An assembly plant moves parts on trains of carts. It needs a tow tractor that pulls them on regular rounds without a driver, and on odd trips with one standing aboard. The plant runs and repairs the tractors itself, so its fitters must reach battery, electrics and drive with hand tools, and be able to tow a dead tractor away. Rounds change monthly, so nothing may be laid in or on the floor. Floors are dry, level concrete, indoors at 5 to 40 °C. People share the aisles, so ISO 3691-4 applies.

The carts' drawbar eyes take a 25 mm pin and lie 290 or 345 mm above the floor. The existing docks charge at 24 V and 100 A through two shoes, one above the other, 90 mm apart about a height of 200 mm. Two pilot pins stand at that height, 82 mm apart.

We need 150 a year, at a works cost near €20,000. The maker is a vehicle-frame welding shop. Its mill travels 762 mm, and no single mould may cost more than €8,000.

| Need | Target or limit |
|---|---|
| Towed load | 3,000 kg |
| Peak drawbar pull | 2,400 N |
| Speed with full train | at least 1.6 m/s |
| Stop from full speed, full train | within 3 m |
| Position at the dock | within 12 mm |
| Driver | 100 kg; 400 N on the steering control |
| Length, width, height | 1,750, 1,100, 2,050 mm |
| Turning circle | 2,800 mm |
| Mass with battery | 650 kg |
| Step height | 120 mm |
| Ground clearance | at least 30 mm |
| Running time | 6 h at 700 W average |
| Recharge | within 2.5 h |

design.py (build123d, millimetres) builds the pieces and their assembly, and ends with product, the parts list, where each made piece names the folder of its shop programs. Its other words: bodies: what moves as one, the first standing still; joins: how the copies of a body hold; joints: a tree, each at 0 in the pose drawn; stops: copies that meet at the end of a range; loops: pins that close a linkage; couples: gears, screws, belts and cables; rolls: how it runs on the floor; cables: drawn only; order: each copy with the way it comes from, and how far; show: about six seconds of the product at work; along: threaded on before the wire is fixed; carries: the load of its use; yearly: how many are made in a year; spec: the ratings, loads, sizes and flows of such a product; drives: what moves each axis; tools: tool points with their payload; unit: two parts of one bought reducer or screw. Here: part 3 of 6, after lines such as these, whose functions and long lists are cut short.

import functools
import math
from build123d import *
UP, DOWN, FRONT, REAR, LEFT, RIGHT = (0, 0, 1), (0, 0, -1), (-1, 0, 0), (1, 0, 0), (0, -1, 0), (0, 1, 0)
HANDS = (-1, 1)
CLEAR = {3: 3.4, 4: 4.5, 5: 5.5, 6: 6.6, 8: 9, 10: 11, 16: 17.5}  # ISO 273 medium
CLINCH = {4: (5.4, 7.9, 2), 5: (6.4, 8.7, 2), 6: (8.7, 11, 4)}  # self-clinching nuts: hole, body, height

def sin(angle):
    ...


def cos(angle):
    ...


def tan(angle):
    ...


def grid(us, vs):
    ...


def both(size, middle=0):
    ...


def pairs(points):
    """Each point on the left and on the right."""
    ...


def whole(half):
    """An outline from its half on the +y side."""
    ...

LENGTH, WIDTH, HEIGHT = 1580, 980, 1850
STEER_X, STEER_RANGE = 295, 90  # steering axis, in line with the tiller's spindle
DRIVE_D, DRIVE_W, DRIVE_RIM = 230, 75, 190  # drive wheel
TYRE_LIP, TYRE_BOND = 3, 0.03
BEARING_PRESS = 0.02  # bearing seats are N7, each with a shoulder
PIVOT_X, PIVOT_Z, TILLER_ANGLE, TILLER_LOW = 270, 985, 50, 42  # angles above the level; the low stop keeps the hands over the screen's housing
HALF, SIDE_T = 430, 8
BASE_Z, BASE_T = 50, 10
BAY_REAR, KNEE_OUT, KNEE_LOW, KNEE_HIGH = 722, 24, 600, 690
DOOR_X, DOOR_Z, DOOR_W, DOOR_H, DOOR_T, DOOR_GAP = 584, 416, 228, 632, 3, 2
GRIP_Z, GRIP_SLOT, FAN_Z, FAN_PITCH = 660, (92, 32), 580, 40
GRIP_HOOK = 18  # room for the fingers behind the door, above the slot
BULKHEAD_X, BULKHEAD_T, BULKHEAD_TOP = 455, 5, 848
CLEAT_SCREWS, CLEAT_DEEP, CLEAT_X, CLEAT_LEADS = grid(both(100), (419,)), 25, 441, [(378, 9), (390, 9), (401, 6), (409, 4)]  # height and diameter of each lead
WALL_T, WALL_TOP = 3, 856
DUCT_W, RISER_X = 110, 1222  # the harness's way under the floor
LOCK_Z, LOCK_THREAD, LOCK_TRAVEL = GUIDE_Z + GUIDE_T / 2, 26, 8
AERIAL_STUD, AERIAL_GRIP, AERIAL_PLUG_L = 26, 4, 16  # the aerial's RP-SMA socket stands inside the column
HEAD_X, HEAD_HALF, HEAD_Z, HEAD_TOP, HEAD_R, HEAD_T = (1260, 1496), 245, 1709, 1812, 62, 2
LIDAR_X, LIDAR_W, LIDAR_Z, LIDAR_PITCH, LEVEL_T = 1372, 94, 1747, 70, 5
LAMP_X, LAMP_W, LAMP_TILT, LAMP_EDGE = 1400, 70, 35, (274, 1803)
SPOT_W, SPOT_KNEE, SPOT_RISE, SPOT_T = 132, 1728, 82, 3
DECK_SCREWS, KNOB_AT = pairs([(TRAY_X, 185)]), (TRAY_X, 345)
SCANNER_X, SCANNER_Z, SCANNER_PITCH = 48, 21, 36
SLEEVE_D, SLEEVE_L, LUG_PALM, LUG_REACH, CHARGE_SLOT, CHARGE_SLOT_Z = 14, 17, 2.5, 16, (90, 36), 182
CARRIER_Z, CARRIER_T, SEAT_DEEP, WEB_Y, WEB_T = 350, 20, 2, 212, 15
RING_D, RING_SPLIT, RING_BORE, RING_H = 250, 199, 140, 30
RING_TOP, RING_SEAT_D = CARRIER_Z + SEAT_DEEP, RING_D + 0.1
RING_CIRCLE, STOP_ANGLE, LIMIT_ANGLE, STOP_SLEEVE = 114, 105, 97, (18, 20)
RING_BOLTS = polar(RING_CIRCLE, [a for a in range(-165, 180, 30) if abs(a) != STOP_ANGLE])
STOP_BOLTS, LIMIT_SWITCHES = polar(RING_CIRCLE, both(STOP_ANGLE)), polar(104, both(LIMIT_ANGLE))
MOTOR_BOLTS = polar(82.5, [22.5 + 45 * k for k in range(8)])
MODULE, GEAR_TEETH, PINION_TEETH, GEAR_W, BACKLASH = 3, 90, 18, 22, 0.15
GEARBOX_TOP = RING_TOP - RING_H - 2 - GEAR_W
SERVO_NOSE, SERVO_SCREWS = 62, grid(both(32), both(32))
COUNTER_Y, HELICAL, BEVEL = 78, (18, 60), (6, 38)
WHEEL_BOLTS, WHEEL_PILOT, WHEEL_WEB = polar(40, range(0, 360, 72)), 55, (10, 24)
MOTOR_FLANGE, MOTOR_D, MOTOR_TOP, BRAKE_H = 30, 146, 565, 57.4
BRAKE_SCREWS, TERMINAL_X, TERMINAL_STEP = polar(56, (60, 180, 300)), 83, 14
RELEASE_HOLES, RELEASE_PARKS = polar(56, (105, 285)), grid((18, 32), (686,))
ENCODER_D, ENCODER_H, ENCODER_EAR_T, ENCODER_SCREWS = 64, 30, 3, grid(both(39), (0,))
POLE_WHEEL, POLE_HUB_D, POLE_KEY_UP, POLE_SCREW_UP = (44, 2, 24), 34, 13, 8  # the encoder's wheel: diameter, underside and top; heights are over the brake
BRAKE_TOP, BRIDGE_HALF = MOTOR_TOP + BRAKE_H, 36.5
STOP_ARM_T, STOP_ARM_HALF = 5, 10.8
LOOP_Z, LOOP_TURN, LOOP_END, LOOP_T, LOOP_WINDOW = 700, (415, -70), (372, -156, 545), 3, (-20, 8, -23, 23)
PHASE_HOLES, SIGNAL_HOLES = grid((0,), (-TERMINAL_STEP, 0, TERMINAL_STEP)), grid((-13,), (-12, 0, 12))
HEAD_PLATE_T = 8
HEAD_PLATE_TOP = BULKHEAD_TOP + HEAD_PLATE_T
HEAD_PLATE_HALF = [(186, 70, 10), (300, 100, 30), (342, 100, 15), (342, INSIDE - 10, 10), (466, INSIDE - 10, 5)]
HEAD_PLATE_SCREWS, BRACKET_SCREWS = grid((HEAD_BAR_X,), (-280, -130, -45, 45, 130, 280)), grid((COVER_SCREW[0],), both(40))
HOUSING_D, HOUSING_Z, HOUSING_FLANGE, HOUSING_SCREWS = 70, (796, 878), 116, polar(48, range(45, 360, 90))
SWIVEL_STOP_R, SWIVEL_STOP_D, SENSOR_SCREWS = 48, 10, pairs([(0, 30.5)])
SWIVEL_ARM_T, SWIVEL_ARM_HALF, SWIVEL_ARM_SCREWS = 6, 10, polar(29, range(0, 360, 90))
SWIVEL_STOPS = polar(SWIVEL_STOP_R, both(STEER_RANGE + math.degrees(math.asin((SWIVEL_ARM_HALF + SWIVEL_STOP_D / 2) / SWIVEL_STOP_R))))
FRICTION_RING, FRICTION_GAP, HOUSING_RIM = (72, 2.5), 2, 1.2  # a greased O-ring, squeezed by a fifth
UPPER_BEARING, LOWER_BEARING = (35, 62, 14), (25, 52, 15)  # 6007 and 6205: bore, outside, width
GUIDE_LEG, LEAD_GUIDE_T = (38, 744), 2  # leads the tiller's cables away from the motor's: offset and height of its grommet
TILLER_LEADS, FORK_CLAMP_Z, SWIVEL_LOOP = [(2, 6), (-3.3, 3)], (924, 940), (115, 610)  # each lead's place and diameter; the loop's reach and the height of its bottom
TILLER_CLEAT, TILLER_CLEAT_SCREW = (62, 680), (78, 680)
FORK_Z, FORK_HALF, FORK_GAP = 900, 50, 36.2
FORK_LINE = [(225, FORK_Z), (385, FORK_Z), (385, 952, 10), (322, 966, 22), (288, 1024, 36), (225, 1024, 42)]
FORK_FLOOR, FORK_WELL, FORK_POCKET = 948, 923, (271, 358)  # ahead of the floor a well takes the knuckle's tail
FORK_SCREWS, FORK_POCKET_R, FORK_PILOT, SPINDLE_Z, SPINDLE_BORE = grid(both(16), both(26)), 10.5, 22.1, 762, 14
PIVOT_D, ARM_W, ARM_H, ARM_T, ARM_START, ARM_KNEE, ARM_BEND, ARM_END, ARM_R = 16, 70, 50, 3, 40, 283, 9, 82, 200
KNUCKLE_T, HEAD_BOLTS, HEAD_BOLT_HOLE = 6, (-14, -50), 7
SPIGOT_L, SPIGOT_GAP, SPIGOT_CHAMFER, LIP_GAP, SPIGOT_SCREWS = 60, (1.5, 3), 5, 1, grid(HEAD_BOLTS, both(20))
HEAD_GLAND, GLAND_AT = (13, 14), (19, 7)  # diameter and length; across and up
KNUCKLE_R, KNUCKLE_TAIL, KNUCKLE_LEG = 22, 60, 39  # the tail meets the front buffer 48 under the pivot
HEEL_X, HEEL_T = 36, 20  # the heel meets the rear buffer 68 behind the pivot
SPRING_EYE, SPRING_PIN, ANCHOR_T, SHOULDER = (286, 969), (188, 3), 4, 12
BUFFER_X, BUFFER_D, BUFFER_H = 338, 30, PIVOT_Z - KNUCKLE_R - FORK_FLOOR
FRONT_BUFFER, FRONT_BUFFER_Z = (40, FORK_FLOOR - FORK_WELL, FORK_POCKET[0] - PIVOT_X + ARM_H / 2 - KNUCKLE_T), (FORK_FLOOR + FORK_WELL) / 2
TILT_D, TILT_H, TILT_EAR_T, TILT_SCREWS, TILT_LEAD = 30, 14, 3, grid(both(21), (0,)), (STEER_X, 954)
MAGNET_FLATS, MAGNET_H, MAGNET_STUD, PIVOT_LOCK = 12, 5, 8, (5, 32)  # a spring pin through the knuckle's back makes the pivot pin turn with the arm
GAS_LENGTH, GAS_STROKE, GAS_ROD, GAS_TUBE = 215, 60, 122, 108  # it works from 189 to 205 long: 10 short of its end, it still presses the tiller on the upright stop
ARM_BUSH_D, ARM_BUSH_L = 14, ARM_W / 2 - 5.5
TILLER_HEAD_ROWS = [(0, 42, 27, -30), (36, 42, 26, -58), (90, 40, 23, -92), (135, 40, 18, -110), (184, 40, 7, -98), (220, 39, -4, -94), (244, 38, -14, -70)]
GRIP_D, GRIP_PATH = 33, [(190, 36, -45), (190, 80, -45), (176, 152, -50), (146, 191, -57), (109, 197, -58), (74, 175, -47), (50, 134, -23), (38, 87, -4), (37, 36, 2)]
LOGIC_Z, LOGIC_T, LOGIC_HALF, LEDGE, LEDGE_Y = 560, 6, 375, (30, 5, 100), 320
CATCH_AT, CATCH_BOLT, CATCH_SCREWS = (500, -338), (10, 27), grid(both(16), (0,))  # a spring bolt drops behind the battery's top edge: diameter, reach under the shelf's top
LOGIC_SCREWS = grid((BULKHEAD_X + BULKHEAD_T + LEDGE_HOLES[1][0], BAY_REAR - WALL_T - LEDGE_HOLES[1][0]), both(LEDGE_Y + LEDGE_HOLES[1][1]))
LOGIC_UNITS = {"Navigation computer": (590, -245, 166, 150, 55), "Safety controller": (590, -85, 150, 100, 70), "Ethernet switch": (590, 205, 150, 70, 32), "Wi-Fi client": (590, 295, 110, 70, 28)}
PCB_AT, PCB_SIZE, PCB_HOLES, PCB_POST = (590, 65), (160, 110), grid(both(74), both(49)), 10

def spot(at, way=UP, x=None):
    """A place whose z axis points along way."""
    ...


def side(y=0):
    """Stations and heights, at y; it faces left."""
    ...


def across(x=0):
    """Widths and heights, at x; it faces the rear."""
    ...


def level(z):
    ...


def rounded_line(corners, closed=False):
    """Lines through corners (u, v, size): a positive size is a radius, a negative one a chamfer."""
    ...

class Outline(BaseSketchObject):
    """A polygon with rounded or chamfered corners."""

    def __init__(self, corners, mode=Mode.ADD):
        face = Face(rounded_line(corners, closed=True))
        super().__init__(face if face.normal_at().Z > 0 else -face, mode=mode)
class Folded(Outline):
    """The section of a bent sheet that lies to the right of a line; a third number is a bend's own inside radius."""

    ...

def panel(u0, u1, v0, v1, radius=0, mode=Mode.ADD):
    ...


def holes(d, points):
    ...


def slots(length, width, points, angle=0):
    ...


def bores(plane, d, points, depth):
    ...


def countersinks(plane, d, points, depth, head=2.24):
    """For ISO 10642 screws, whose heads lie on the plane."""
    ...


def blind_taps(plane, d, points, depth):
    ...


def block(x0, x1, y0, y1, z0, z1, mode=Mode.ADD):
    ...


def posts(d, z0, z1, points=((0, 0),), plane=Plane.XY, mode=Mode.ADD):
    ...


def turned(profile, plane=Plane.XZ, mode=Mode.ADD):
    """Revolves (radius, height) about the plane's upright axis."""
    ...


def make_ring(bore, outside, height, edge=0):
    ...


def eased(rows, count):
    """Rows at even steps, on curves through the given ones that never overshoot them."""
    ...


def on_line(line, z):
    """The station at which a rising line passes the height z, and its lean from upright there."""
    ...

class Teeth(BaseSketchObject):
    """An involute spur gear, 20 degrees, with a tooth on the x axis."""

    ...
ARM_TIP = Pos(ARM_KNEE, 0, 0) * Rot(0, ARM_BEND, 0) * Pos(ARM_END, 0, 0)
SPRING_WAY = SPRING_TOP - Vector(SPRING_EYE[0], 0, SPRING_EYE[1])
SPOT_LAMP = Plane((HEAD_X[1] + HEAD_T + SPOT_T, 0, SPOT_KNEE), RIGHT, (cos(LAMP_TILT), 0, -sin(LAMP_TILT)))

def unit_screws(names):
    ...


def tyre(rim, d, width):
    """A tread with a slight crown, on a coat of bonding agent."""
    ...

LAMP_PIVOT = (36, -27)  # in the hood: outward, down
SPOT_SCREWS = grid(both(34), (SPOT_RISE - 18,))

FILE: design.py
def make_logic_shelf():
    front, rear = BULKHEAD_X + BULKHEAD_T + 5, BAY_REAR - WALL_T - 5
    with BuildPart() as shelf:
        with BuildSketch():
            panel(front, rear, *both(LOGIC_HALF), 6)
            panel(rear - 24, rear + 20, *both(DUCT_W / 2), 6, Mode.SUBTRACT)
            holes(CLEAR[5], LOGIC_SCREWS)
            holes(5, [tuple(s.position)[:2] for s in unit_screws(LOGIC_UNITS)])
            holes(CATCH_BOLT[0] + 0.5, [CATCH_AT])
            holes(4, [(CATCH_AT[0] + x, CATCH_AT[1] + y) for x, y in CATCH_SCREWS])
            holes(3, [(PCB_AT[0] + x, PCB_AT[1] + y) for x, y in PCB_HOLES])
        extrude(amount=LOGIC_T)
    return shelf.part


def make_io_board():
    with BuildPart() as board:
        with BuildSketch():
            Rectangle(*PCB_SIZE)
            holes(3.2, PCB_HOLES)
        extrude(amount=1.6)
    return board.part


# Drive unit, about the steering axis

def make_drive_wheel():
    rim, well, edge, (back, face) = DRIVE_RIM / 2, DRIVE_RIM / 2 - 12, DRIVE_W / 2, WHEEL_WEB
    with BuildPart() as wheel:
        turned([(WHEEL_PILOT / 2, back, -1), (well, back), (well, -edge - TYRE_LIP, -1), (rim + TYRE_LIP, -edge - TYRE_LIP), (rim + TYRE_LIP, -edge), (rim, -edge), (rim, edge, -1),
                (well, edge, -1), (well, face), (WHEEL_PILOT / 2, face, -1)])
        bores(level(face), CLEAR[10], WHEEL_BOLTS, face - back)
    return wheel.part

def make_drive_tyre():
    return tyre(DRIVE_RIM, DRIVE_D, DRIVE_W)


GEAR_BORE = 120


@functools.cache
def make_steering_gear():
    with BuildPart() as gear:
        with BuildSketch():
            Teeth(GEAR_TEETH)
        extrude(amount=GEAR_W)
        turned([(0, GEAR_W), (RING_SPLIT / 2 - 2, GEAR_W), (RING_SPLIT / 2 - 2, GEAR_W + 2), (RING_BORE / 2 - 0.03, GEAR_W + 2), (RING_BORE / 2 - 0.03, GEAR_W + 6, -1), (0, GEAR_W + 6)])
        turned([(0, 0), (GEAR_BORE / 2 + 1, 0), (GEAR_BORE / 2, 1), (GEAR_BORE / 2, GEAR_W + 6), (0, GEAR_W + 6)], mode=Mode.SUBTRACT)
        bores(Plane.XY, CLEAR[8], MOTOR_BOLTS, 2 * GEAR_W)
    return gear.part


PINION_W, SHAFT_D = GEAR_W + 2, 20


@functools.cache
def make_pinion():
    with BuildPart() as pinion:
        with BuildSketch():
            Teeth(PINION_TEETH)
        extrude(amount=PINION_W)
        turned([(0, 0), (10.5, 0), (10, 0.5), (10, PINION_W - 0.5), (10.5, PINION_W), (0, PINION_W)], mode=Mode.SUBTRACT)
        block(0, SHAFT_D / 2 + 2.8, -3, 3, 0, PINION_W, Mode.SUBTRACT)  # DIN 6885 keyway
    return pinion.part


def make_end_washer():
    with BuildPart() as washer:
        with BuildSketch():
            Circle(14)
            holes(CLEAR[6], [(0, 0)])
        extrude(amount=-3)
    return washer.part


def make_stop_arm():
    x, y = MOTOR_BOLTS[0]
    with BuildPart() as arm:
        with BuildSketch():
            Outline(whole([(x - 10, y + 10, 5), (x + 10, y + 10, 8), (96, STOP_ARM_HALF, 5), (120, STOP_ARM_HALF, 2)]))
            holes(MOTOR_D + 2, [(0, 0)])
            holes(CLEAR[8], [(x, y), (x, -y)])
        extrude(amount=STOP_ARM_T)
    return arm.part


def make_lead_bridge():
    with BuildPart() as bridge:
        with BuildSketch(across(-28)):
            Folded([(y, z) for z, y in whole([(BRAKE_TOP, 64), (BRAKE_TOP, BRIDGE_HALF), (LOOP_Z - LOOP_T, BRIDGE_HALF)])], LOOP_T)
        extrude(amount=68)
        with BuildSketch(level(LOOP_Z)):
            panel(*LOOP_WINDOW, 4)
        extrude(amount=-LOOP_T, mode=Mode.SUBTRACT)
        bores(level(BRAKE_TOP), CLEAR[6], BRAKE_SCREWS[::2] + RELEASE_HOLES, LOOP_T)
        bores(side(-BRIDGE_HALF), 5, RELEASE_PARKS, LOOP_T)
    return bridge.part


def make_limit_bracket():
    """Both stop bolts hold it, round the front of the motor."""
    with BuildPart() as bracket:
        with BuildSketch():
            SlotArc(Edge.make_circle(RING_CIRCLE - 5, start_angle=LIMIT_ANGLE, end_angle=360 - LIMIT_ANGLE), 30)
            holes(CLEAR[8], STOP_BOLTS)
            holes(8, LIMIT_SWITCHES)
        extrude(amount=4)
    return bracket.part


# Tiller

def make_head_plate():
    with BuildPart() as plate:
        with BuildSketch():
            Outline(whole(HEAD_PLATE_HALF))
            holes(HOUSING_D + 0.5, [(STEER_X, 0)])
            holes(CLEAR[8], [(STEER_X + x, y) for x, y in HOUSING_SCREWS])
            holes(5, DECK_SCREWS + BRACKET_SCREWS)
            holes(16, [KNOB_AT])
        extrude(amount=HEAD_PLATE_T)
        countersinks(level(HEAD_PLATE_T), 8, HEAD_PLATE_SCREWS, HEAD_PLATE_T)
        countersinks(level(HEAD_PLATE_T), 5, grid(KNOB_AT[:1], both(24, KNOB_AT[1])), HEAD_PLATE_T)
    return plate.part


def make_spindle_housing():
    (low, high), ring = HOUSING_Z, FRICTION_RING[0] / 2 + FRICTION_RING[1]
    seat, top_seat = [(bearing[1] - BEARING_PRESS) / 2 for bearing in (LOWER_BEARING, UPPER_BEARING)]
    rim, shoulder, top_shoulder = high + HOUSING_RIM, low + LOWER_BEARING[2], high - UPPER_BEARING[2]
    with BuildPart() as housing:
        turned([(seat, low, -0.8), (HOUSING_D / 2, low, -0.8), (HOUSING_D / 2, HEAD_PLATE_TOP), (HOUSING_FLANGE / 2, HEAD_PLATE_TOP, -0.5), (HOUSING_FLANGE / 2, rim, -1),
                (ring, rim, -0.3), (ring, high), (top_seat, high, -0.8), (top_seat, top_shoulder), (28, top_shoulder), (28, top_shoulder - 3), (23, top_shoulder - 3), (23, shoulder),
                (seat, shoulder)])
        bores(level(rim), 8, HOUSING_SCREWS, rim - HEAD_PLATE_TOP)
        bores(level(rim), SWIVEL_STOP_D, SWIVEL_STOPS, rim - HEAD_PLATE_TOP)
        blind_taps(level(low), 4, SENSOR_SCREWS, 11)
    return housing.part


SWIVEL_ARM_Z = HOUSING_Z[1] + FRICTION_GAP
SPINDLE_FLANGE, SPINDLE_COLLAR, HUB_SCREW_Z = FORK_Z - SWIVEL_ARM_Z - SWIVEL_ARM_T, 41, 5


def make_spindle():
    (low, high), under, bore = HOUSING_Z, FORK_Z - SPINDLE_FLANGE, SPINDLE_BORE / 2
    r, top_r, step, top_step = LOWER_BEARING[0] / 2, UPPER_BEARING[0] / 2, low + LOWER_BEARING[2] + 2, high - UPPER_BEARING[2]
    with BuildPart() as spindle:
        turned([(bore, SPINDLE_Z, -1), (r, SPINDLE_Z, -1), (r, low - 1.3), (11.95, low - 1.3), (11.95, low), (r, low), (r, step, 1.5), (16, step, -1), (16, top_step - 6), (top_r, top_step - 1),
                (top_r, high, 0.8), (SPINDLE_COLLAR / 2, high), (SPINDLE_COLLAR / 2, under), (41, under, -0.5), (41, FORK_Z, -0.5), (11, FORK_Z), (11, FORK_Z + 4, -0.8), (bore, FORK_Z + 4, -1)])
        bores(level(FORK_Z), 8, FORK_SCREWS, SPINDLE_FLANGE)
        countersinks(level(FORK_Z), 6, SWIVEL_ARM_SCREWS, SPINDLE_FLANGE)
        bores(across(r), 2.6, [(0, SPINDLE_Z + HUB_SCREW_Z)], 2)  # the hub screw's dog point sets straight ahead
    return spindle.part


def make_lead_guide():
    y, z = GUIDE_LEG[0], GUIDE_LEG[1] - HOUSING_Z[0] + SENSOR_H
    with BuildPart() as guide:
        with BuildSketch(across()):
            Folded([(-y, 0), (y + LEAD_GUIDE_T, 0), (y + LEAD_GUIDE_T, z - 14)], LEAD_GUIDE_T)
        extrude(amount=26, both=True)
        bores(Plane.XY, 37, [(0, 0)], LEAD_GUIDE_T)
        bores(Plane.XY, CLEAR[4], SENSOR_SCREWS, LEAD_GUIDE_T)
        bores(side(y), 16, [(0, z)], LEAD_GUIDE_T)
    return guide.part


def make_swivel_arm():
    with BuildPart() as arm:
        with BuildSketch():
            Circle(41)
            panel(0, SWIVEL_STOP_R + 6, *both(SWIVEL_ARM_HALF), 2)
            holes(SPINDLE_COLLAR + 0.6, [(0, 0)])
            holes(6, SWIVEL_ARM_SCREWS)
        extrude(amount=SWIVEL_ARM_T)
    return arm.part


def make_pivot_pin():
    """Its left end is at +z."""
    r = PIVOT_D / 2
    with BuildPart() as pin:
        turned([(0, -FORK_HALF), (r, -FORK_HALF, -1.5), (r, FORK_HALF, -1.5), (3, FORK_HALF), (3, FORK_HALF - 4), (0, FORK_HALF - 4)])
        blind_taps(level(-FORK_HALF), 6, [(0, 0)], MAGNET_STUD + 2)
        bores(across(), PIVOT_LOCK[0], [(0, 0)], r)
    return pin.part


def make_arm_bush():
    with BuildPart() as bush:
        turned([(4, 0), (ARM_BUSH_D / 2, 0), (ARM_BUSH_D / 2, ARM_BUSH_L, -2), (4, ARM_BUSH_L)])
    return bush.part


def make_tiller_fork():
    wall, end = FORK_POCKET
    with BuildPart() as fork:
        with BuildSketch(side()):
            Outline(FORK_LINE)
            holes(PIVOT_D + 2, [(PIVOT_X, PIVOT_Z)])
        extrude(amount=FORK_HALF, both=True)
        for floor, rear in ((FORK_FLOOR, end), (FORK_WELL, wall)):
            with BuildSketch(level(floor)):
                panel(FORK_LINE[0][0] - 20, rear, *both(FORK_GAP), FORK_POCKET_R)
            extrude(amount=120, mode=Mode.SUBTRACT)
        bores(level(FORK_FLOOR), CLEAR[8], [(STEER_X + x, y) for x, y in FORK_SCREWS], FORK_FLOOR - FORK_Z)
        bores(level(FORK_FLOOR), FORK_PILOT, [(STEER_X, 0)], FORK_FLOOR - FORK_Z)
        blind_taps(level(FORK_FLOOR), 6, [(BUFFER_X, 0)], 14)
        blind_taps(across(wall), 5, [(0, FRONT_BUFFER_Z)], 8.5)
        bores(side(FORK_HALF), 4, [(PIVOT_X + u, PIVOT_Z) for u, _ in TILT_SCREWS], FORK_HALF - FORK_GAP)
        bores(side(FORK_HALF), 4.5, [TILT_LEAD], FORK_HALF - FORK_GAP)
    return fork.part


ANCHOR_SCREWS = [p for p in FORK_SCREWS if p[1] < 0]


def make_spring_anchor():
    x, z = SPRING_EYE
    with BuildPart() as anchor:
        with BuildSketch(across()):
            Folded([(-SHOULDER / 2, z + 20), (-SHOULDER / 2, FORK_FLOOR), (-FORK_GAP + 1.2, FORK_FLOOR)], ANCHOR_T)
        extrude(amount=400)
        with BuildSketch(side()):
            Outline([(FORK_POCKET[0], FORK_FLOOR), (320, FORK_FLOOR), (320, z - 8, 3), (x + 10, z + 9, 8), (x - 4, z + 9, 6), (FORK_POCKET[0], z - 2, 6)])
            holes(6, [SPRING_EYE])
        extrude(amount=50, mode=Mode.INTERSECT)
        bores(level(FORK_FLOOR), CLEAR[8], [(STEER_X + u, v) for u, v in ANCHOR_SCREWS], ANCHOR_T)
    return anchor.part


def make_tiller_knuckle():
    top, toe = ARM_H / 2, (KNUCKLE_LEG * cos(TILLER_LOW) - KNUCKLE_R) / sin(TILLER_LOW)
    with BuildPart() as knuckle:
        with BuildSketch(across(-KNUCKLE_TAIL)):
            Folded([(-ARM_W / 2, -KNUCKLE_LEG), (-ARM_W / 2, top), (ARM_W / 2, top), (ARM_W / 2, -KNUCKLE_LEG)], KNUCKLE_T)
        extrude(amount=KNUCKLE_TAIL + ARM_START)
        with BuildSketch(side()):
            Outline([(ARM_START, top), (-KNUCKLE_TAIL, top), (-KNUCKLE_TAIL, 8), (-KNUCKLE_R, 8, 6), (-KNUCKLE_R, -KNUCKLE_R * tan(45 - TILLER_LOW / 2), KNUCKLE_R), (toe, -KNUCKLE_LEG),
                     (ARM_START, -KNUCKLE_LEG)])
            holes(PIVOT_D, [(0, 0)])
        extrude(amount=ARM_W, both=True, mode=Mode.INTERSECT)
        bores(level(top), PIVOT_LOCK[0], [(0, 0)], KNUCKLE_T)
    return knuckle.part


HEEL_L = (KNUCKLE_R + HEEL_X * sin(TILLER_LOW)) / cos(TILLER_LOW) - ARM_H / 2


def make_tiller_heel():
    """Its sole lies level at the low stop."""
    half = HEEL_T / 2
    with BuildPart() as heel:
        with BuildSketch(side()):
            Outline([(-half, 0), (half, 0), *[(x, -HEEL_L - x * tan(TILLER_LOW)) for x in (half, -half)]])
        extrude(amount=ARM_W / 2 - KNUCKLE_T, both=True)
    return heel.part


ARM_PATH = [((ARM_START, 0, 0), 0), ((ARM_KNEE, 0, 0), ARM_R), (tuple(ARM_TIP.position), 0)]


def make_tiller_arm():
    with BuildPart() as arm:
        with BuildSketch(across(ARM_START)):
            RectangleRounded(ARM_W, ARM_H, 2 * ARM_T)
            RectangleRounded(ARM_W - 2 * ARM_T, ARM_H - 2 * ARM_T, ARM_T, mode=Mode.SUBTRACT)
        sweep(path=rounded_line(ARM_PATH))
        bores(side(), ARM_BUSH_D, [SPRING_PIN], ARM_W)
        bores(level(ARM_H / 2), 9, [(SPRING_PIN[0], 0)], ARM_T)
        bores(Plane(ARM_TIP * side(-ARM_W / 2).location), HEAD_BOLT_HOLE, grid(HEAD_BOLTS, (0,)), ARM_T + 1)
        bores(Plane(ARM_TIP * level(-ARM_H / 2).location), HEAD_BOLT_HOLE, SPIGOT_SCREWS, ARM_T + 1)
    return arm.part


# Standard parts

@functools.cache
def make_screw(standard, d, length):
    r, socket = d / 2, {3: 2.5, 4: 3, 5: 4, 6: 5, 8: 6, 10: 8, 16: 14}[d]
    with BuildPart() as screw:
        tip = [(0, -length), (r, -length, -0.1 * d)]
        if standard == "ISO4762":
            head, top = {3: 5.5, 4: 7, 5: 8.5, 6: 10, 8: 13, 10: 16}[d] / 2, d
            turned([*tip, (r, 0), (head, 0), (head, d, -0.1 * d), (0, d)])
        elif standard == "ISO7380":
            head, top, socket = {3: 5.7, 4: 7.6, 5: 9.5, 6: 10.5, 8: 14}[d] / 2, 0.55 * d, 0.64 * d
            turned([*tip, (r, 0), (head, 0), (head, 0.3 * top, 0.2 * top), (0.6 * head, top, 0.4 * top), (0, top)])
        elif standard == "ISO4017":
            turned([*tip, (r, 0), (0, 0)])
            with BuildSketch():
                RegularPolygon({5: 8, 6: 10, 8: 13, 10: 16, 16: 24}[d] / 2, 6, major_radius=False)
            extrude(amount={5: 3.5, 6: 4, 8: 5.3, 10: 6.4, 16: 10}[d])
            return screw.part
        else:
            head, top, socket = (2.24 if standard == "ISO10642" else 2) * r, 0, 0.62 * d
            turned([*tip, (r, r - head), (head, 0), (0, 0)])
        with BuildSketch(level(top)):
            RegularPolygon(socket / 2, 6, major_radius=False)
        extrude(amount=-0.4 * d, mode=Mode.SUBTRACT)
    return screw.part


def make_set_screw(d, length):
    """ISO 4028, with a dog point."""
    with BuildPart() as screw:
        turned([(0, -length), (0.31 * d, -length), (0.31 * d, d / 2 - length), (d / 2, d / 2 - length, -0.1 * d), (d / 2, 0, -0.1 * d), (0, 0)])
        with BuildSketch():
            RegularPolygon(d / 4, 6, major_radius=False)
        extrude(amount=-d / 2, mode=Mode.SUBTRACT)
    return screw.part


def make_nut(d, flats, height):
    with BuildPart() as nut:
        with BuildSketch():
            RegularPolygon(flats / 2, 6, major_radius=False)
            holes(d, [(0, 0)])
        extrude(amount=height)
    return nut.part


def make_standoff(d, flats, height, stud):
    with BuildPart() as post:
        with BuildSketch():
            RegularPolygon(flats / 2, 6, major_radius=False)
        extrude(amount=height)
        bores(level(height), d, [(0, 0)], 2.4 * d)
        posts(d, -stud, 0)
    return post.part


def make_pin(d, length, edge=0.8):
    with BuildPart() as pin:
        turned([(0, 0), (d / 2, 0, -edge), (d / 2, length, -edge), (0, length)])
    return pin.part


def make_spring_pin(d, length):
    """ISO 8752, as driven in."""
    with BuildPart() as pin:
        turned([(0.3 * d, 0), (d / 2, 0, -0.6), (d / 2, length, -0.6), (0.3 * d, length)])
        block(0, d / 2, -0.4, 0.4, 0, length, Mode.SUBTRACT)
    return pin.part


def make_clinch_nut(d):
    hole, body, height = CLINCH[d]
    with BuildPart() as nut:
        turned([(d / 2, -0.9), (hole / 2, -0.9), (hole / 2, 0), (body / 2, 0), (body / 2, height), (d / 2, height)])
    return nut.part


def make_lock_nut():
    with BuildPart() as nut:
        add(make_nut(6, 10, 5.2))
        turned([(3, 5.2), (4.7, 5.2), (4.7, 7, -0.7), (3, 7)])
    return nut.part


def make_friction_ring():
    bore, cord = FRICTION_RING
    with BuildPart() as ring:
        Torus((bore + cord) / 2, cord / 2)
    return ring.part


def make_terminal_lug():
    with BuildPart() as lug:
        with BuildSketch():
            with Locations((LUG_REACH / 2, 0)):
                SlotCenterToCenter(LUG_REACH, SLEEVE_D)
            holes(6.4, [(0, 0)])
        extrude(amount=LUG_PALM)
        posts(9.5, LUG_PALM, 20, [(LUG_REACH, 0)])
    return lug.part


def make_inner_ring(bore, outside, width):
    return make_ring(bore, bore + 0.32 * (outside - bore), width, 0.3)


def make_outer_ring(bore, outside, width):
    return make_ring(bore + 0.32 * (outside - bore) + 0.2, outside, width, 0.3)


def make_key():
    """DIN 6885 A 6 x 6 x 20, upright in a shaft of 20 along z."""
    with BuildPart() as key:
        with BuildSketch(across(SHAFT_D / 2 - 3.5)):
            SlotOverall(20, 6, rotation=90)
        extrude(amount=6)
    return key.part


def keyway(z):
    with Locations((0, 0, z)):
        add(make_key(), mode=Mode.SUBTRACT)


def make_circlip():
    with BuildPart() as clip:
        with BuildSketch():
            with Locations((0, 0.6)):
                Circle(14.4)
            panel(-6, 6, -16.3, -8, 1)
            holes(23.9, [(0, 0)])
            holes(2, [(-4, -13.6), (4, -13.6)])
            panel(-2.1, 2.1, -20, 0, mode=Mode.SUBTRACT)
        extrude(amount=1.2)
    return clip.part


def make_pivot_bush():
    with BuildPart() as bush:
        turned([(PIVOT_D / 2 + 0.03, 1), (12, 1), (12, 0), (PIVOT_D / 2 + 1, 0), (PIVOT_D / 2 + 1, -11, -0.3), (PIVOT_D / 2 + 0.03, -11)])
    return bush.part


def make_shoulder_screw():
    with BuildPart() as screw:
        turned([(0, -9.5), (3, -9.5, -0.5), (3, 0), (4, 0), (4, SHOULDER), (6.5, SHOULDER), (6.5, SHOULDER + 5.5, -0.5), (0, SHOULDER + 5.5)])
        with BuildSketch(level(SHOULDER + 5.5)):
            RegularPolygon(2, 6, major_radius=False)
        extrude(amount=-3, mode=Mode.SUBTRACT)
    return screw.part


def make_buffer(d, height, stud, length):
    with BuildPart() as buffer:
        posts(d, 0, height)
        posts(stud, -length, 0)
    return buffer.part


def make_front_buffer():
    width, height, thick = FRONT_BUFFER
    with BuildPart() as buffer:
        block(*both(width / 2), *both(height / 2), 0, thick)
        bores(level(thick), CLEAR[5], [(0, 0)], thick)
        bores(level(thick), 10, [(0, 0)], thick - 5)
    return buffer.part


def make_plunger_body():
    with BuildPart() as body:
        turned([(0, -LOCK_THREAD), (8, -LOCK_THREAD, -0.9), (8, 0), (0, 0)])
        with BuildSketch():
            RegularPolygon(9.5, 6, major_radius=False)
        extrude(amount=8)
        posts(8.06, -LOCK_THREAD, 8, mode=Mode.SUBTRACT)
    return body.part


def make_plunger_pin():
    tip = -LOCK_THREAD - LOCK_TRAVEL
    with BuildPart() as pin:
        turned([(0, tip), (4, tip, -0.6), (4, 8.3), (9.5, 8.3), (9.5, 19, 6), (15.5, 25, 3), (15.5, 31, 4), (8, 37.3, 10), (0, 37.3)])
    return pin.part


def make_pad(length, width, thick):
    with BuildPart() as pad:
        block(*both(length / 2), *both(width / 2), -thick, 0)
    return pad.part


def make_ball_knob():
    with BuildPart() as knob:
        with Locations((0, 0, 17)):
            Sphere(20)
        split(bisect_by=Plane.XY)
        bores(Plane.XY, 10, [(0, 0)], 18)
    return knob.part


def make_pot_magnet():
    with BuildPart() as magnet:
        posts(20, 0, SIDE_T - DOOR_T)
        countersinks(level(SIDE_T - DOOR_T), 4, [(0, 0)], SIDE_T)
    return magnet.part


def make_grommet(hole, wall):
    r, bore, lip = hole / 2, 0.375 * hole, min(0.15 * hole, 4)
    with BuildPart() as grommet:
        turned([(bore, 2), (r + lip, 2, 1), (r + lip, 0), (r, 0), (r, -wall), (r + 0.4 * lip, -wall), (r, -wall - 2), (bore, -wall - 2)])
    return grommet.part


def make_edge_guard(length, width, wall):
    with BuildPart() as guard:
        for z, thick, lip in ((0, 2, 3), (-wall, wall, 0), (-wall - 2, 2, 1)):
            with BuildSketch(level(z)):
                SlotOverall(length + 2 * lip, width + 2 * lip)
                slots(length - 5, width - 5, [(0, 0)])
            extrude(amount=thick)
    return guard.part


def make_lead_clamp():
    x0, x1, y0, y1 = LOOP_WINDOW
    with BuildPart() as clamp:
        for z, thick, lip in ((0, 3, 3), (-LOOP_T, LOOP_T, 0), (-LOOP_T - 4, 4, 1)):
            with BuildSketch(level(z)):
                panel(x0 - lip, x1 + lip, y0 - lip, y1 + lip, 4 + lip)
                holes(8, PHASE_HOLES)
                holes(5, SIGNAL_HOLES)
            extrude(amount=thick)
    return clamp.part


def make_cable_cleat():
    screw_z = CLEAT_SCREWS[0][1]
    with BuildPart() as cleat:
        with BuildSketch(side()):
            panel(BULKHEAD_X - CLEAT_DEEP, BULKHEAD_X, CARRIER_Z + CARRIER_T + 0.5, screw_z + 7, 2)
            for z, d in CLEAT_LEADS:
                holes(d, [(CLEAT_X, z)])
        extrude(amount=8, both=True)
        bores(across(BULKHEAD_X), CLEAR[5], [(0, screw_z)], CLEAT_DEEP)
    return cleat.part


def make_tiller_cleat():
    (y, z), screw_y = TILLER_CLEAT, TILLER_CLEAT_SCREW[0]
    with BuildPart() as cleat:
        with BuildSketch(level(z)):
            panel(BULKHEAD_X - CLEAT_DEEP, BULKHEAD_X, y - 10, screw_y + 7, 2)
            for shift, d in TILLER_LEADS:
                holes(d, [(CLEAT_X, y - 1.5 * shift)])
        extrude(amount=8, both=True)
        bores(across(BULKHEAD_X), CLEAR[5], [TILLER_CLEAT_SCREW], CLEAT_DEEP)
    return cleat.part


def make_fork_clamp():
    low, high = FORK_CLAMP_Z
    with BuildPart() as clamp:
        turned([(0, low), (FORK_PILOT / 2 + 0.15, low, -1), (FORK_PILOT / 2 + 0.15, high, -1), (0, high)])
        for shift, d in TILLER_LEADS:
            bores(level(high), d, [(shift, 0)], high - low)
    return clamp.part


def make_spindle_bush():
    r = SPINDLE_BORE / 2
    with BuildPart() as bush:
        turned([(r - 1, -2, 1.5), (r + 3, -2), (r + 3, 0), (r + 0.02, 0), (r + 0.02, 12, -0.4), (r - 1, 12)])
    return bush.part


def make_grip_cup():
    length, width = GRIP_SLOT
    with BuildPart() as cup:
        with BuildSketch():
            panel(*both(length / 2 + 5), -width / 2 - 5, width / 2 + GRIP_HOOK + 3, 15)
        extrude(amount=-24)
        with BuildSketch():
            panel(*both(length / 2 + 2), -width / 2 - 2, width / 2 + GRIP_HOOK, 12)
        extrude(amount=-22, mode=Mode.SUBTRACT)
    return cup.part


def make_earth_strap():
    with BuildPart() as strap:
        with BuildSketch(side()):
            Folded([(70, -BASE_Z + 1), (22, 0), (-12, 0)][::-1], 2)
        extrude(amount=12, both=True)
        block(-20, 80, -20, 20, -BASE_Z + 0.5, 0, Mode.INTERSECT)
        bores(Plane.XY, CLEAR[6], [(0, 0)], 3)
    return strap.part


AXLE_SECTION = Plane((0, 0, DRIVE_D / 2), REAR, UP)  # radius, then y
COUNTER_SECTION = Plane((0, COUNTER_Y, 0), REAR, LEFT)
GEAR_Z = (248, 268)
AXLE_BEARINGS = [(35, 72, 15, 18.25), (30, 62, 102, 17.25)]  # 30207 and 30206: bore, outside, y, width
COUNTER_BEARINGS = (184, 224)  # 30205: 25 x 52 x 16.25


def make_gearbox_case():
    with BuildPart() as case:
        posts(192, 236, GEARBOX_TOP)
        posts(140, 236, 282, [(0, COUNTER_Y)])
        posts(GEAR_BORE - 0.06, GEARBOX_TOP, GEARBOX_TOP + 6)
        posts(64, GEARBOX_TOP, GEARBOX_TOP + 24)
        posts(68, 150, 236, [(0, COUNTER_Y + 1)])
        turned([(0, 5), (42, 5, -2), (46, 44), (75, 44, 5), (75, 112, 8), (40, 127, 4), (0, 127)], AXLE_SECTION)
        turned([(0, 5), (32.5, 5), (32.5, 15), (36, 15), (36, 33.25), (31, 33.25), (31, 52), (68, 52), (68, 102), (31, 102), (31, 119.25), (0, 119.25)], AXLE_SECTION, Mode.SUBTRACT)
        turned([(0, 150), (20, 150), (20, 184), (26, 184), (26, 200.25), (22, 200.25), (22, 224), (26, 224), (26, 243), (63, 243), (63, 273), (0, 273)], COUNTER_SECTION, Mode.SUBTRACT)
        turned([(0, 243), (22, 243), (22, 290), (31, 290), (31, 306), (19, 306), (19, 330), (0, 330)], mode=Mode.SUBTRACT)
        bores(level(GEARBOX_TOP), 8, MOTOR_BOLTS, 20)
        posts(16, 126, 131, plane=Plane((0, 0, DRIVE_D / 2 - 20), z_dir=RIGHT))  # magnetic drain plug
        posts(12, 276, 292, [(-55, 90)])  # breather
    return case.part


def make_gearbox_input():
    with BuildPart() as shaft:
        turned([(0, GEAR_Z[0]), (17.5, GEAR_Z[0]), (17.5, GEAR_Z[1]), (17.5, 290), (15, 290), (15, 306.1), (18, 306.1), (18, 308), (15, 308), (15, 334, -1), (0, 334)])
        posts(SHAFT_D, 306, 334, mode=Mode.SUBTRACT)
        block(0, SHAFT_D / 2 + 2.8, -3, 3, 306, 334, Mode.SUBTRACT)
    return shaft.part


def make_gearbox_counter():
    low, high = GEAR_Z
    with BuildPart() as shaft:
        turned([(0, 155), (6, 155), (9, 175), (15, 177), (15, 184), (12.5, 184), (12.5, 240.25), (16, 240.25), (16, low), (60, low), (60, high), (0, high)])
    return shaft.part


def make_gearbox_output():
    with BuildPart() as shaft:
        back, face = WHEEL_WEB
        turned([(0, face - 4), (WHEEL_PILOT / 2 - 0.02, face - 4, -1), (WHEEL_PILOT / 2 - 0.02, back), (52, back), (52, -2), (22.5, -2), (22.5, -15), (17.5, -15), (17.5, -COUNTER_Y + 10),
                (22, -COUNTER_Y + 10), (22, -90), (40, -90), (40, -COUNTER_Y - 6.5), (60, -COUNTER_Y - 9.5), (60, -98), (19, -98), (19, -102), (15, -102), (15, -118), (0, -118)])
        bores(level(back), 10, WHEEL_BOLTS, 12)
    return shaft.part


def make_taper_bearing(bore, outside, width):
    with BuildPart() as bearing:
        inner, outer = bore / 2 + 0.03, outside / 2
        turned([(inner, 0), (inner + 4, 0), (inner + 5, 2), (outer - 3, 2), (outer - 2, 0), (outer, 0), (outer, width), (outer - 4, width), (outer - 5, width - 2), (inner + 3, width - 2),
                (inner + 2, width), (inner, width)])
    return bearing.part


def make_slewing_outer():
    with BuildPart() as ring:
        split_r = RING_SPLIT / 2
        turned([(split_r + 0.5, 0), (RING_D / 2, 0, -1), (RING_D / 2, -RING_H, -1), (split_r + 0.5, -RING_H), (split_r + 0.5, -21), (split_r + 6, -15), (split_r + 0.5, -9)])
        bores(Plane.XY, 8, RING_BOLTS + STOP_BOLTS, RING_H)
    return ring.part


def make_slewing_inner():
    with BuildPart() as ring:
        split_r = RING_SPLIT / 2
        turned([(RING_BORE / 2, 0, -1), (split_r - 0.5, 0), (split_r - 0.5, -10), (split_r + 0.3, -9.4), (split_r + 5.8, -15), (split_r + 0.3, -20.6), (split_r - 0.5, -20),
                (split_r - 0.5, -RING_H), (RING_BORE / 2, -RING_H, -1)])
        bores(Plane.XY, CLEAR[8], MOTOR_BOLTS, RING_H)
    return ring.part


# Traction motor, brake and encoder
FLANGE_TOP, STACK_Z, MOTOR_BEARINGS = RING_TOP + MOTOR_FLANGE, (408, 516), (358, MOTOR_TOP - 20)
MOTOR_KEYS = (320, MOTOR_TOP + 19, BRAKE_TOP + POLE_KEY_UP)  # gearbox, brake, encoder


def make_motor_housing():
    r, (low, high) = MOTOR_D / 2, MOTOR_BEARINGS
    with BuildPart() as housing:
        turned([(14, RING_TOP - 4), (RING_BORE / 2 - 0.03, RING_TOP - 4, -1), (RING_BORE / 2 - 0.03, RING_TOP), (95, RING_TOP), (95, FLANGE_TOP, -1), (r, FLANGE_TOP),
                *[p for z in range(410, 520, 14) for p in ((r, z), (r - 4, z + 1), (r - 4, z + 7), (r, z + 8))], (r, MOTOR_TOP, -3), (14, MOTOR_TOP),
                (14, high + 15), (26, high + 15), (26, high - 3), (64, high - 3), (64, FLANGE_TOP), (26, FLANGE_TOP), (26, low), (14, low)])
        block(r - 5, TERMINAL_X + 8, *both(22), 522, 548)
        posts(8, 548, 558, grid((TERMINAL_X,), (-TERMINAL_STEP, 0, TERMINAL_STEP)))
        bores(level(FLANGE_TOP), CLEAR[8], MOTOR_BOLTS, MOTOR_FLANGE)
        bores(level(MOTOR_TOP), 6, BRAKE_SCREWS, 14)
    return housing.part


def make_motor_stator():
    low, high = STACK_Z
    with BuildPart() as stator:
        turned([(38.5, low), (42, low), (42, low - 24, 7), (60, low - 24, 7), (60, low), (64, low), (64, high), (60, high), (60, high + 24, 7), (42, high + 24, 7), (42, high), (38.5, high)])
    return stator.part


def make_motor_rotor():
    (low, high), (lower, upper), r = STACK_Z, MOTOR_BEARINGS, SHAFT_D / 2
    with BuildPart() as rotor:
        turned([(0, 308), (r, 308, -1), (r, 334), (12.5, 334), (12.5, lower + 15), (16, lower + 15), (16, low - 8), (38, low - 8), (38, high + 8), (16, high + 8), (16, upper), (12.5, upper),
                (12.5, MOTOR_TOP + 9), (r, MOTOR_TOP + 9), (r, BRAKE_TOP + 26, -1), (0, BRAKE_TOP + 26)])
        for z in MOTOR_KEYS:
            keyway(z)
        bores(across(-r), 2.6, [(0, BRAKE_TOP + POLE_SCREW_UP)], 2)  # for the dog point of the encoder wheel's screw
    return rotor.part


def make_brake_body():
    """Friction flange, spacer sleeves, armature plate and coil body."""
    with BuildPart() as brake:
        posts(128, 0, 9)
        posts(10, 9, 26, BRAKE_SCREWS)
        posts(127, 18, 25)
        turned([(0, 25.2), (64, 25.2), (64, BRAKE_H, -1.2), (0, BRAKE_H)])
        posts(35, 0, BRAKE_H, mode=Mode.SUBTRACT)
        bores(Plane.XY, 6.4, BRAKE_SCREWS, BRAKE_H)
        posts(5, 18, 25, RELEASE_HOLES, mode=Mode.SUBTRACT)
        posts(CLEAR[5], 25, BRAKE_H, RELEASE_HOLES, mode=Mode.SUBTRACT)
        bores(level(BRAKE_H), 4, ENCODER_SCREWS, 9)
    return brake.part


def make_brake_disc():
    with BuildPart() as disc:
        turned([(10, 9.2), (50, 9.2), (50, 17.8), (17, 17.8), (17, 29), (10, 29)])
        block(0, SHAFT_D / 2 + 2.8, -3, 3, 9, 29, Mode.SUBTRACT)
    return disc.part

def make_motor_encoder():
    """The reading head, which has no bearings: it stands on the brake's back, round its wheel."""
    r = ENCODER_D / 2
    with BuildPart() as encoder:
        with BuildSketch():
            SlotCenterToCenter(2 * ENCODER_SCREWS[1][0], 16)
            holes(CLEAR[4], ENCODER_SCREWS)
        extrude(amount=ENCODER_EAR_T)
        turned([(0, 0), (r, 0), (r, ENCODER_H, -2), (0, ENCODER_H)])
        posts(POLE_WHEEL[0] + 1.2, 0, ENCODER_H - 3, mode=Mode.SUBTRACT)
        posts(5, -r, 0, [(0, POLE_SCREW_UP)], across(), Mode.SUBTRACT)  # for the set screw and its key
    return encoder.part


def make_encoder_wheel():
    (d, low, high), r, hub = POLE_WHEEL, SHAFT_D / 2, POLE_HUB_D / 2
    with BuildPart() as wheel:
        turned([(r, low, -0.5), (hub, low, -0.5), (hub, high - 8), (d / 2, high - 8), (d / 2, high, -0.5), (r, high)])
        block(0, r + 2.8, -3, 3, low, high, Mode.SUBTRACT)
        posts(4, -hub, 0, [(0, POLE_SCREW_UP)], across(), Mode.SUBTRACT)
    return wheel.part


SERVO_Z, PINION_Z = CARRIER_Z + CARRIER_T, GEARBOX_TOP - 1
SERVO_TOP, STEER_ENCODER_TOP = SERVO_Z + 185, SERVO_Z + 55


def pinion_drive(body):
    """The nose and square flange that servo and angle encoder share."""
    with BuildPart() as case:
        with BuildSketch(level(SERVO_Z)):
            RectangleRounded(80, 80, 8)
            holes(CLEAR[6], SERVO_SCREWS)
        extrude(amount=10)
        turned([(0, PINION_Z + PINION_W + 3), (SERVO_NOSE / 2 - 0.03, PINION_Z + PINION_W + 3, -1), (SERVO_NOSE / 2 - 0.03, SERVO_Z), *body])
        posts(25.1, PINION_Z, SERVO_Z, mode=Mode.SUBTRACT)
    return case.part


def make_steering_servo():
    with BuildPart() as servo:
        add(pinion_drive([(31, SERVO_Z), (31, SERVO_Z + 85), (0, SERVO_Z + 85)]))
        with BuildSketch(level(SERVO_Z + 85)):
            RectangleRounded(60, 60, 8)
        extrude(amount=SERVO_TOP - SERVO_Z - 85)
    return servo.part


def make_steering_encoder():
    return pinion_drive([(29, SERVO_Z), (29, STEER_ENCODER_TOP, -3), (0, STEER_ENCODER_TOP)])


def make_pinion_shaft():
    with BuildPart() as shaft:
        turned([(0, PINION_Z + 0.5), (SHAFT_D / 2, PINION_Z + 0.5, -0.5), (SHAFT_D / 2, PINION_Z + PINION_W), (12.5, PINION_Z + PINION_W), (12.5, SERVO_Z - 0.1), (0, SERVO_Z - 0.1)])
        keyway(PINION_Z + PINION_W / 2)
        bores(level(PINION_Z), 6, [(0, 0)], 17)
    return shaft.part


def make_proximity_switch(length):
    with BuildPart() as switch:
        turned([(0, 0), (4, 0), (4, length), (2.5, length), (2.5, length + 6), (0, length + 6)])
    return switch.part


SENSOR_H = 24


def make_swivel_sensor():
    with BuildPart() as sensor:
        turned([(20, 0), (35, 0), (35, -SENSOR_H, -1), (17.1, -SENSOR_H), (17.1, -5), (20, -5)])
        bores(Plane.XY, CLEAR[4], SENSOR_SCREWS, SENSOR_H)
    return sensor.part


def make_sensor_hub():
    with BuildPart() as hub:
        turned([(12.5, 0, -0.3), (17, 0, -0.3), (17, 28, -0.3), (12.5, 28, -0.3)])
        bores(across(17), 4, [(0, HUB_SCREW_Z)], 6)
    return hub.part


def make_tilt_sensor():
    with BuildPart() as sensor:
        with BuildSketch():
            SlotCenterToCenter(2 * TILT_SCREWS[1][0], 11)
            holes(CLEAR[4], TILT_SCREWS)
        extrude(amount=TILT_EAR_T)
        turned([(0, 0), (TILT_D / 2, 0), (TILT_D / 2, TILT_H, -1), (0, TILT_H)])
        posts(PIVOT_D + 2, 0, MAGNET_H + 1.5, mode=Mode.SUBTRACT)
    return sensor.part


def make_tilt_magnet():
    with BuildPart() as magnet:
        with BuildSketch():
            RegularPolygon(MAGNET_FLATS / 2, 6, major_radius=False)
        extrude(amount=MAGNET_H)
        turned([(0, -MAGNET_STUD), (3, -MAGNET_STUD, -0.6), (3, 0), (0, 0)])
    return magnet.part


def make_gas_spring_rod():
    with BuildPart() as rod:
        posts(8, 6, GAS_ROD)
        posts(16, -5, 5, plane=across())
        bores(across(), 8.1, [(0, 0)], 6)
    return rod.part


def make_gas_spring_tube():
    top = SPRING_WAY.length
    with BuildPart() as tube:
        turned([(4.05, top - GAS_TUBE), (9, top - GAS_TUBE, 1.5), (9, top - 16, 3), (4, top - 16), (4, top - 6), (0, top - 6), (0, top - 24), (4.05, top - 24)])
        posts(16, -5, 5, [(0, top)], across())
        bores(across(), 8.1, [(0, top)], 6)
    return tube.part


# Tiller head, along x from the arm's end
THROTTLE, KEY_SLOPE, HEAD_KEY, HORN, SEAM = (190, -45), (0.2, 0.24), (32, 17), (144, 186, 31), 1.2
KEY_SEAM = [(166, 43), (60, 43, 8), (58, 105, 60), (70, 134)]  # round each key panel


def key_panel(u, y):
    return 20 - KEY_SLOPE[0] * (u - 40) - KEY_SLOPE[1] * (y - 48)


HEAD_KEYS = [spot((u, hand * y, key_panel(u, y)), (KEY_SLOPE[0], hand * KEY_SLOPE[1], 1), REAR) * Rot(0, 0, hand * 24) for hand in HANDS for u, y in ((101, 83), (89, 103), (76, 123))]


def head_top(u):
    return on_line([(top, at) for at, _, top, _ in eased(TILLER_HEAD_ROWS, 20)], u)[0]


@functools.cache
def tiller_head_body():
    with BuildPart() as head:
        for u, half, top, bottom in eased(TILLER_HEAD_ROWS, 12):
            with BuildSketch(across(u)):
                Outline([(-half, top, 4), (half, top, 4), (half - 3, bottom, 12), (3 - half, bottom, 12)])
        loft()
        for hand in HANDS:  # key panels
            for y, front, back, fall in ((30, 42, 172, 0), (90, 38, 134, 0), (136, 48, 102, 0), (170, 68, 82, 10)):
                with BuildSketch(side(hand * y)):
                    high, low = key_panel(front, y) - fall, key_panel(back, y) - fall
                    Outline([(front, high, 3), (back, low, 3), (back - 4, low - 18, 3), (front, high - 20, 3)])
            loft(ruled=True)
    return head.part


def horn_block(gap, rise):
    front, back, half = HORN
    with BuildPart() as key:
        with BuildSketch(side()):
            Outline([(u, head_top(u) + n) for n, way in ((rise, 1), (-3, -1)) for u in (front - 2, (front + back) / 2, back + 2)[::way]])
        extrude(amount=half + 2, both=True)
        with BuildSketch():
            panel(front - gap, back + gap, *both(half + gap), 4 + gap)
        extrude(amount=30, both=True, mode=Mode.INTERSECT)
    return key.part


def make_head_adapter():
    """The spigot in the arm, with a lip over each of its flanks."""
    y, z = ARM_W / 2 - ARM_T, ARM_H / 2 - ARM_T
    with BuildPart() as adapter:
        block(-9, 3, *both(ARM_W / 2 + LIP_GAP + 3), *both(18))
        block(-9, 0, *both(ARM_W / 2 + LIP_GAP), *both(18), Mode.SUBTRACT)
        with BuildSketch(across()):
            panel(-y, y - SPIGOT_GAP[0], -z, z - SPIGOT_GAP[1], -SPIGOT_CHAMFER)
        extrude(amount=-SPIGOT_L)
        chamfer(adapter.faces().sort_by(Axis.X)[0].edges(), 1)
        block(6 - SPIGOT_L, 3, -12, 26, -2, 15, Mode.SUBTRACT)  # the lead's way
        bores(side(-y), 6, grid(HEAD_BOLTS, (0,)), 16)
        bores(level(-z), 6, SPIGOT_SCREWS, 16)
    return adapter.part


def make_head_gland():
    d, length = HEAD_GLAND
    with BuildPart() as gland:
        turned([(3, 0), (d / 2, 0), (d / 2, length, 2), (3, length)])
    return gland.part


def make_tiller_head():
    with BuildPart() as head:
        add(tiller_head_body())
        add([make_head_adapter(), horn_block(SEAM, 2)], mode=Mode.SUBTRACT)
        with BuildSketch(*map(Plane, HEAD_KEYS)):
            RectangleRounded(HEAD_KEY[0] + 2 * SEAM, HEAD_KEY[1] + 2 * SEAM, 5 + SEAM)
        extrude(amount=2, both=True, mode=Mode.SUBTRACT)
        for hand in HANDS:
            seam = rounded_line([((u, hand * y, key_panel(u, y)), sum(r)) for u, y, *r in KEY_SEAM])
            with BuildSketch(Plane(seam @ 0, z_dir=seam % 0)):
                Circle(SEAM / 2)
            sweep(path=seam, mode=Mode.SUBTRACT)
            block(-1, 18, hand * 39.5, hand * 45, *both(SEAM / 2), Mode.SUBTRACT)  # the shells' parting
    return head.part


def grip(hand):
    path = Edge.make_spline([(u, hand * y, n) for u, y, n in GRIP_PATH])
    with BuildPart() as loop:
        with BuildSketch(Plane(path @ 0, z_dir=path % 0)):
            Circle(GRIP_D / 2)
        sweep(path=path)
        seam = Edge.make_spline([path @ t + (path % t).cross(Vector(UP)).normalized() * (-hand * GRIP_D / 2) for t in [0.58 + 0.042 * k for k in range(11)]])
        with BuildSketch(Plane(seam @ 0, z_dir=seam % 0)):
            Circle(SEAM / 2)
        sweep(path=seam, mode=Mode.SUBTRACT)
        add(tiller_head_body(), mode=Mode.SUBTRACT)
    return loop.part


def throttle(hand):
    u, n = THROTTLE
    with BuildPart() as lever:
        with BuildSketch(side(hand * 36)):
            with Locations(THROTTLE):
                Circle(27)
            Outline([(u - 6, n + 25), (u + 20, n + 28, 20), (u + 40, n + 36, 7), (u + 46, n + 17, 7), (u + 22, n + 4)])
            Outline([(u - 2, n - 24), (u + 18, n - 52, 5), (u + 29, n - 44, 5), (u + 20, n - 10)])
        extrude(amount=-hand * 45)
        fillet(lever.faces().sort_by(Axis.Y)[-(hand > 0)].outer_wire().edges(), 3)
        posts(GRIP_D + 4, -100, 100, [THROTTLE], side(), Mode.SUBTRACT)
        add(tiller_head_body(), mode=Mode.SUBTRACT)
    return lever.part


def make_left_grip():
    return grip(-1)


def make_right_grip():
    return grip(1)


def make_left_throttle():
    return throttle(-1)


def make_right_throttle():
    return throttle(1)


def make_horn_key():
    return horn_block(0, 1.5)


def make_belly_pad():
    with BuildPart() as pad:
        for y, out in ((-35, 0), (-20, 9), (0, 12), (20, 9), (35, 0)):
            with BuildSketch(side(y)):
                Outline([(240, -17), (251 + out, -11 - out / 4, 3), (253 + out, -72 - out / 2, 45), (226 + out / 2, -99 - out / 2, 3), (216, -88)])
        loft()
        with Locations((4, 0, 0)):  # its stroke
            add(tiller_head_body(), mode=Mode.SUBTRACT)
        block(TILLER_HEAD_ROWS[-1][0], 252, *both(12), -55, -30)
    return pad.part


def make_head_key():
    with BuildPart() as key:
        with BuildSketch():
            RectangleRounded(*HEAD_KEY, 5)
        extrude(amount=2, both=True)
    return key.part


# Sensors, lamps and controls

def make_scanner_base():
    with BuildPart() as base:
        with BuildSketch():
            RectangleRounded(50, 50, 3)
        extrude(amount=38)
        bores(Plane.XY, 4, pairs([(0, SCANNER_PITCH / 2)]), 9)
    return base.part


def make_scanner_optic():
    with BuildPart() as optic:
        with BuildSketch():
            RectangleRounded(50, 50, 3)
        extrude(amount=3)
        turned([(0, 3), (22, 3), (24, 36, 2), (0, 36)])
        posts(5, 3, 4, grid(both(20.5), both(20.5)))
    return optic.part


LIDAR_BASE = 64


def make_lidar_base():
    with BuildPart() as base:
        with BuildSketch():
            RectangleRounded(LIDAR_W, LIDAR_W, 5)
        extrude(amount=LIDAR_BASE)
        bores(Plane.XY, 5, grid(both(LIDAR_PITCH / 2), both(LIDAR_PITCH / 2)), 10)
        with BuildSketch(across(-LIDAR_W / 2)):  # status window
            with Locations((0, LIDAR_BASE - 7.5)):
                SlotOverall(66, 5)
        extrude(amount=1.5, mode=Mode.SUBTRACT)
    return base.part


def make_lidar_optic():
    top = HEIGHT - LIDAR_Z - LIDAR_BASE
    with BuildPart() as optic:
        with BuildSketch():
            RectangleRounded(LIDAR_W, LIDAR_W, 5)
        extrude(amount=6)
        turned([(0, 6), (32, 6), (41, top - 5), (47, top - 5, 1), (47, top - 1, 2), (33, top - 0.6), (32, top), (0, top)])
    return optic.part


def make_camera():
    with BuildPart() as camera:
        with BuildSketch():
            panel(-28, 56, -24, 24, 8)
        extrude(amount=14)
        turned([(0, 14), (17, 14), (16, 19, 2), (11, 19), (10, 24, 3), (0, 25)])
        bores(Plane.XY, 3, grid((0,), both(12)), 7)
    return camera.part


def make_side_lamp():
    half = LAMP_W / 2 - HEAD_T
    with BuildPart() as lamp:
        with BuildSketch(side(14)):
            panel(-half, half, -50, -5, 5)
        extrude(amount=-42)
        for hand in HANDS:
            bores(across(hand * half), 5, [LAMP_PIVOT], 9)
    return lamp.part


def make_side_lens():
    with BuildPart() as lens:
        with BuildSketch(side(56)):
            panel(-28, 28, -45, -10, 7)
        extrude(amount=-3)
    return lens.part


SPOT_DEEP = (LENGTH - SPOT_LAMP.from_local_coords((0, SPOT_RISE - 4)).X) / cos(LAMP_TILT)


def make_spot_lamp():
    with BuildPart() as lamp:
        with BuildSketch():
            panel(-46, 46, SPOT_RISE - 58, SPOT_RISE - 4, 6)
        extrude(amount=SPOT_DEEP)
        bores(Plane.XY, 5, SPOT_SCREWS, 9)
    return lamp.part


def make_sounder():
    with BuildPart() as sounder:
        turned([(29, 0), (40, 0), (40, 5), (24, 26), (24, 42, -2), (0, 42), (0, 16), (14, 16)])
    return sounder.part


def make_aerial():
    with BuildPart() as aerial:
        posts(6, -AERIAL_STUD, 0)
        turned([(0, 0), (6.5, 0), (6.5, 8), (5, 9), (4.5, 30), (0, 30)])
        posts(13, -8, 8, [(0, 33)], side())
    return aerial.part
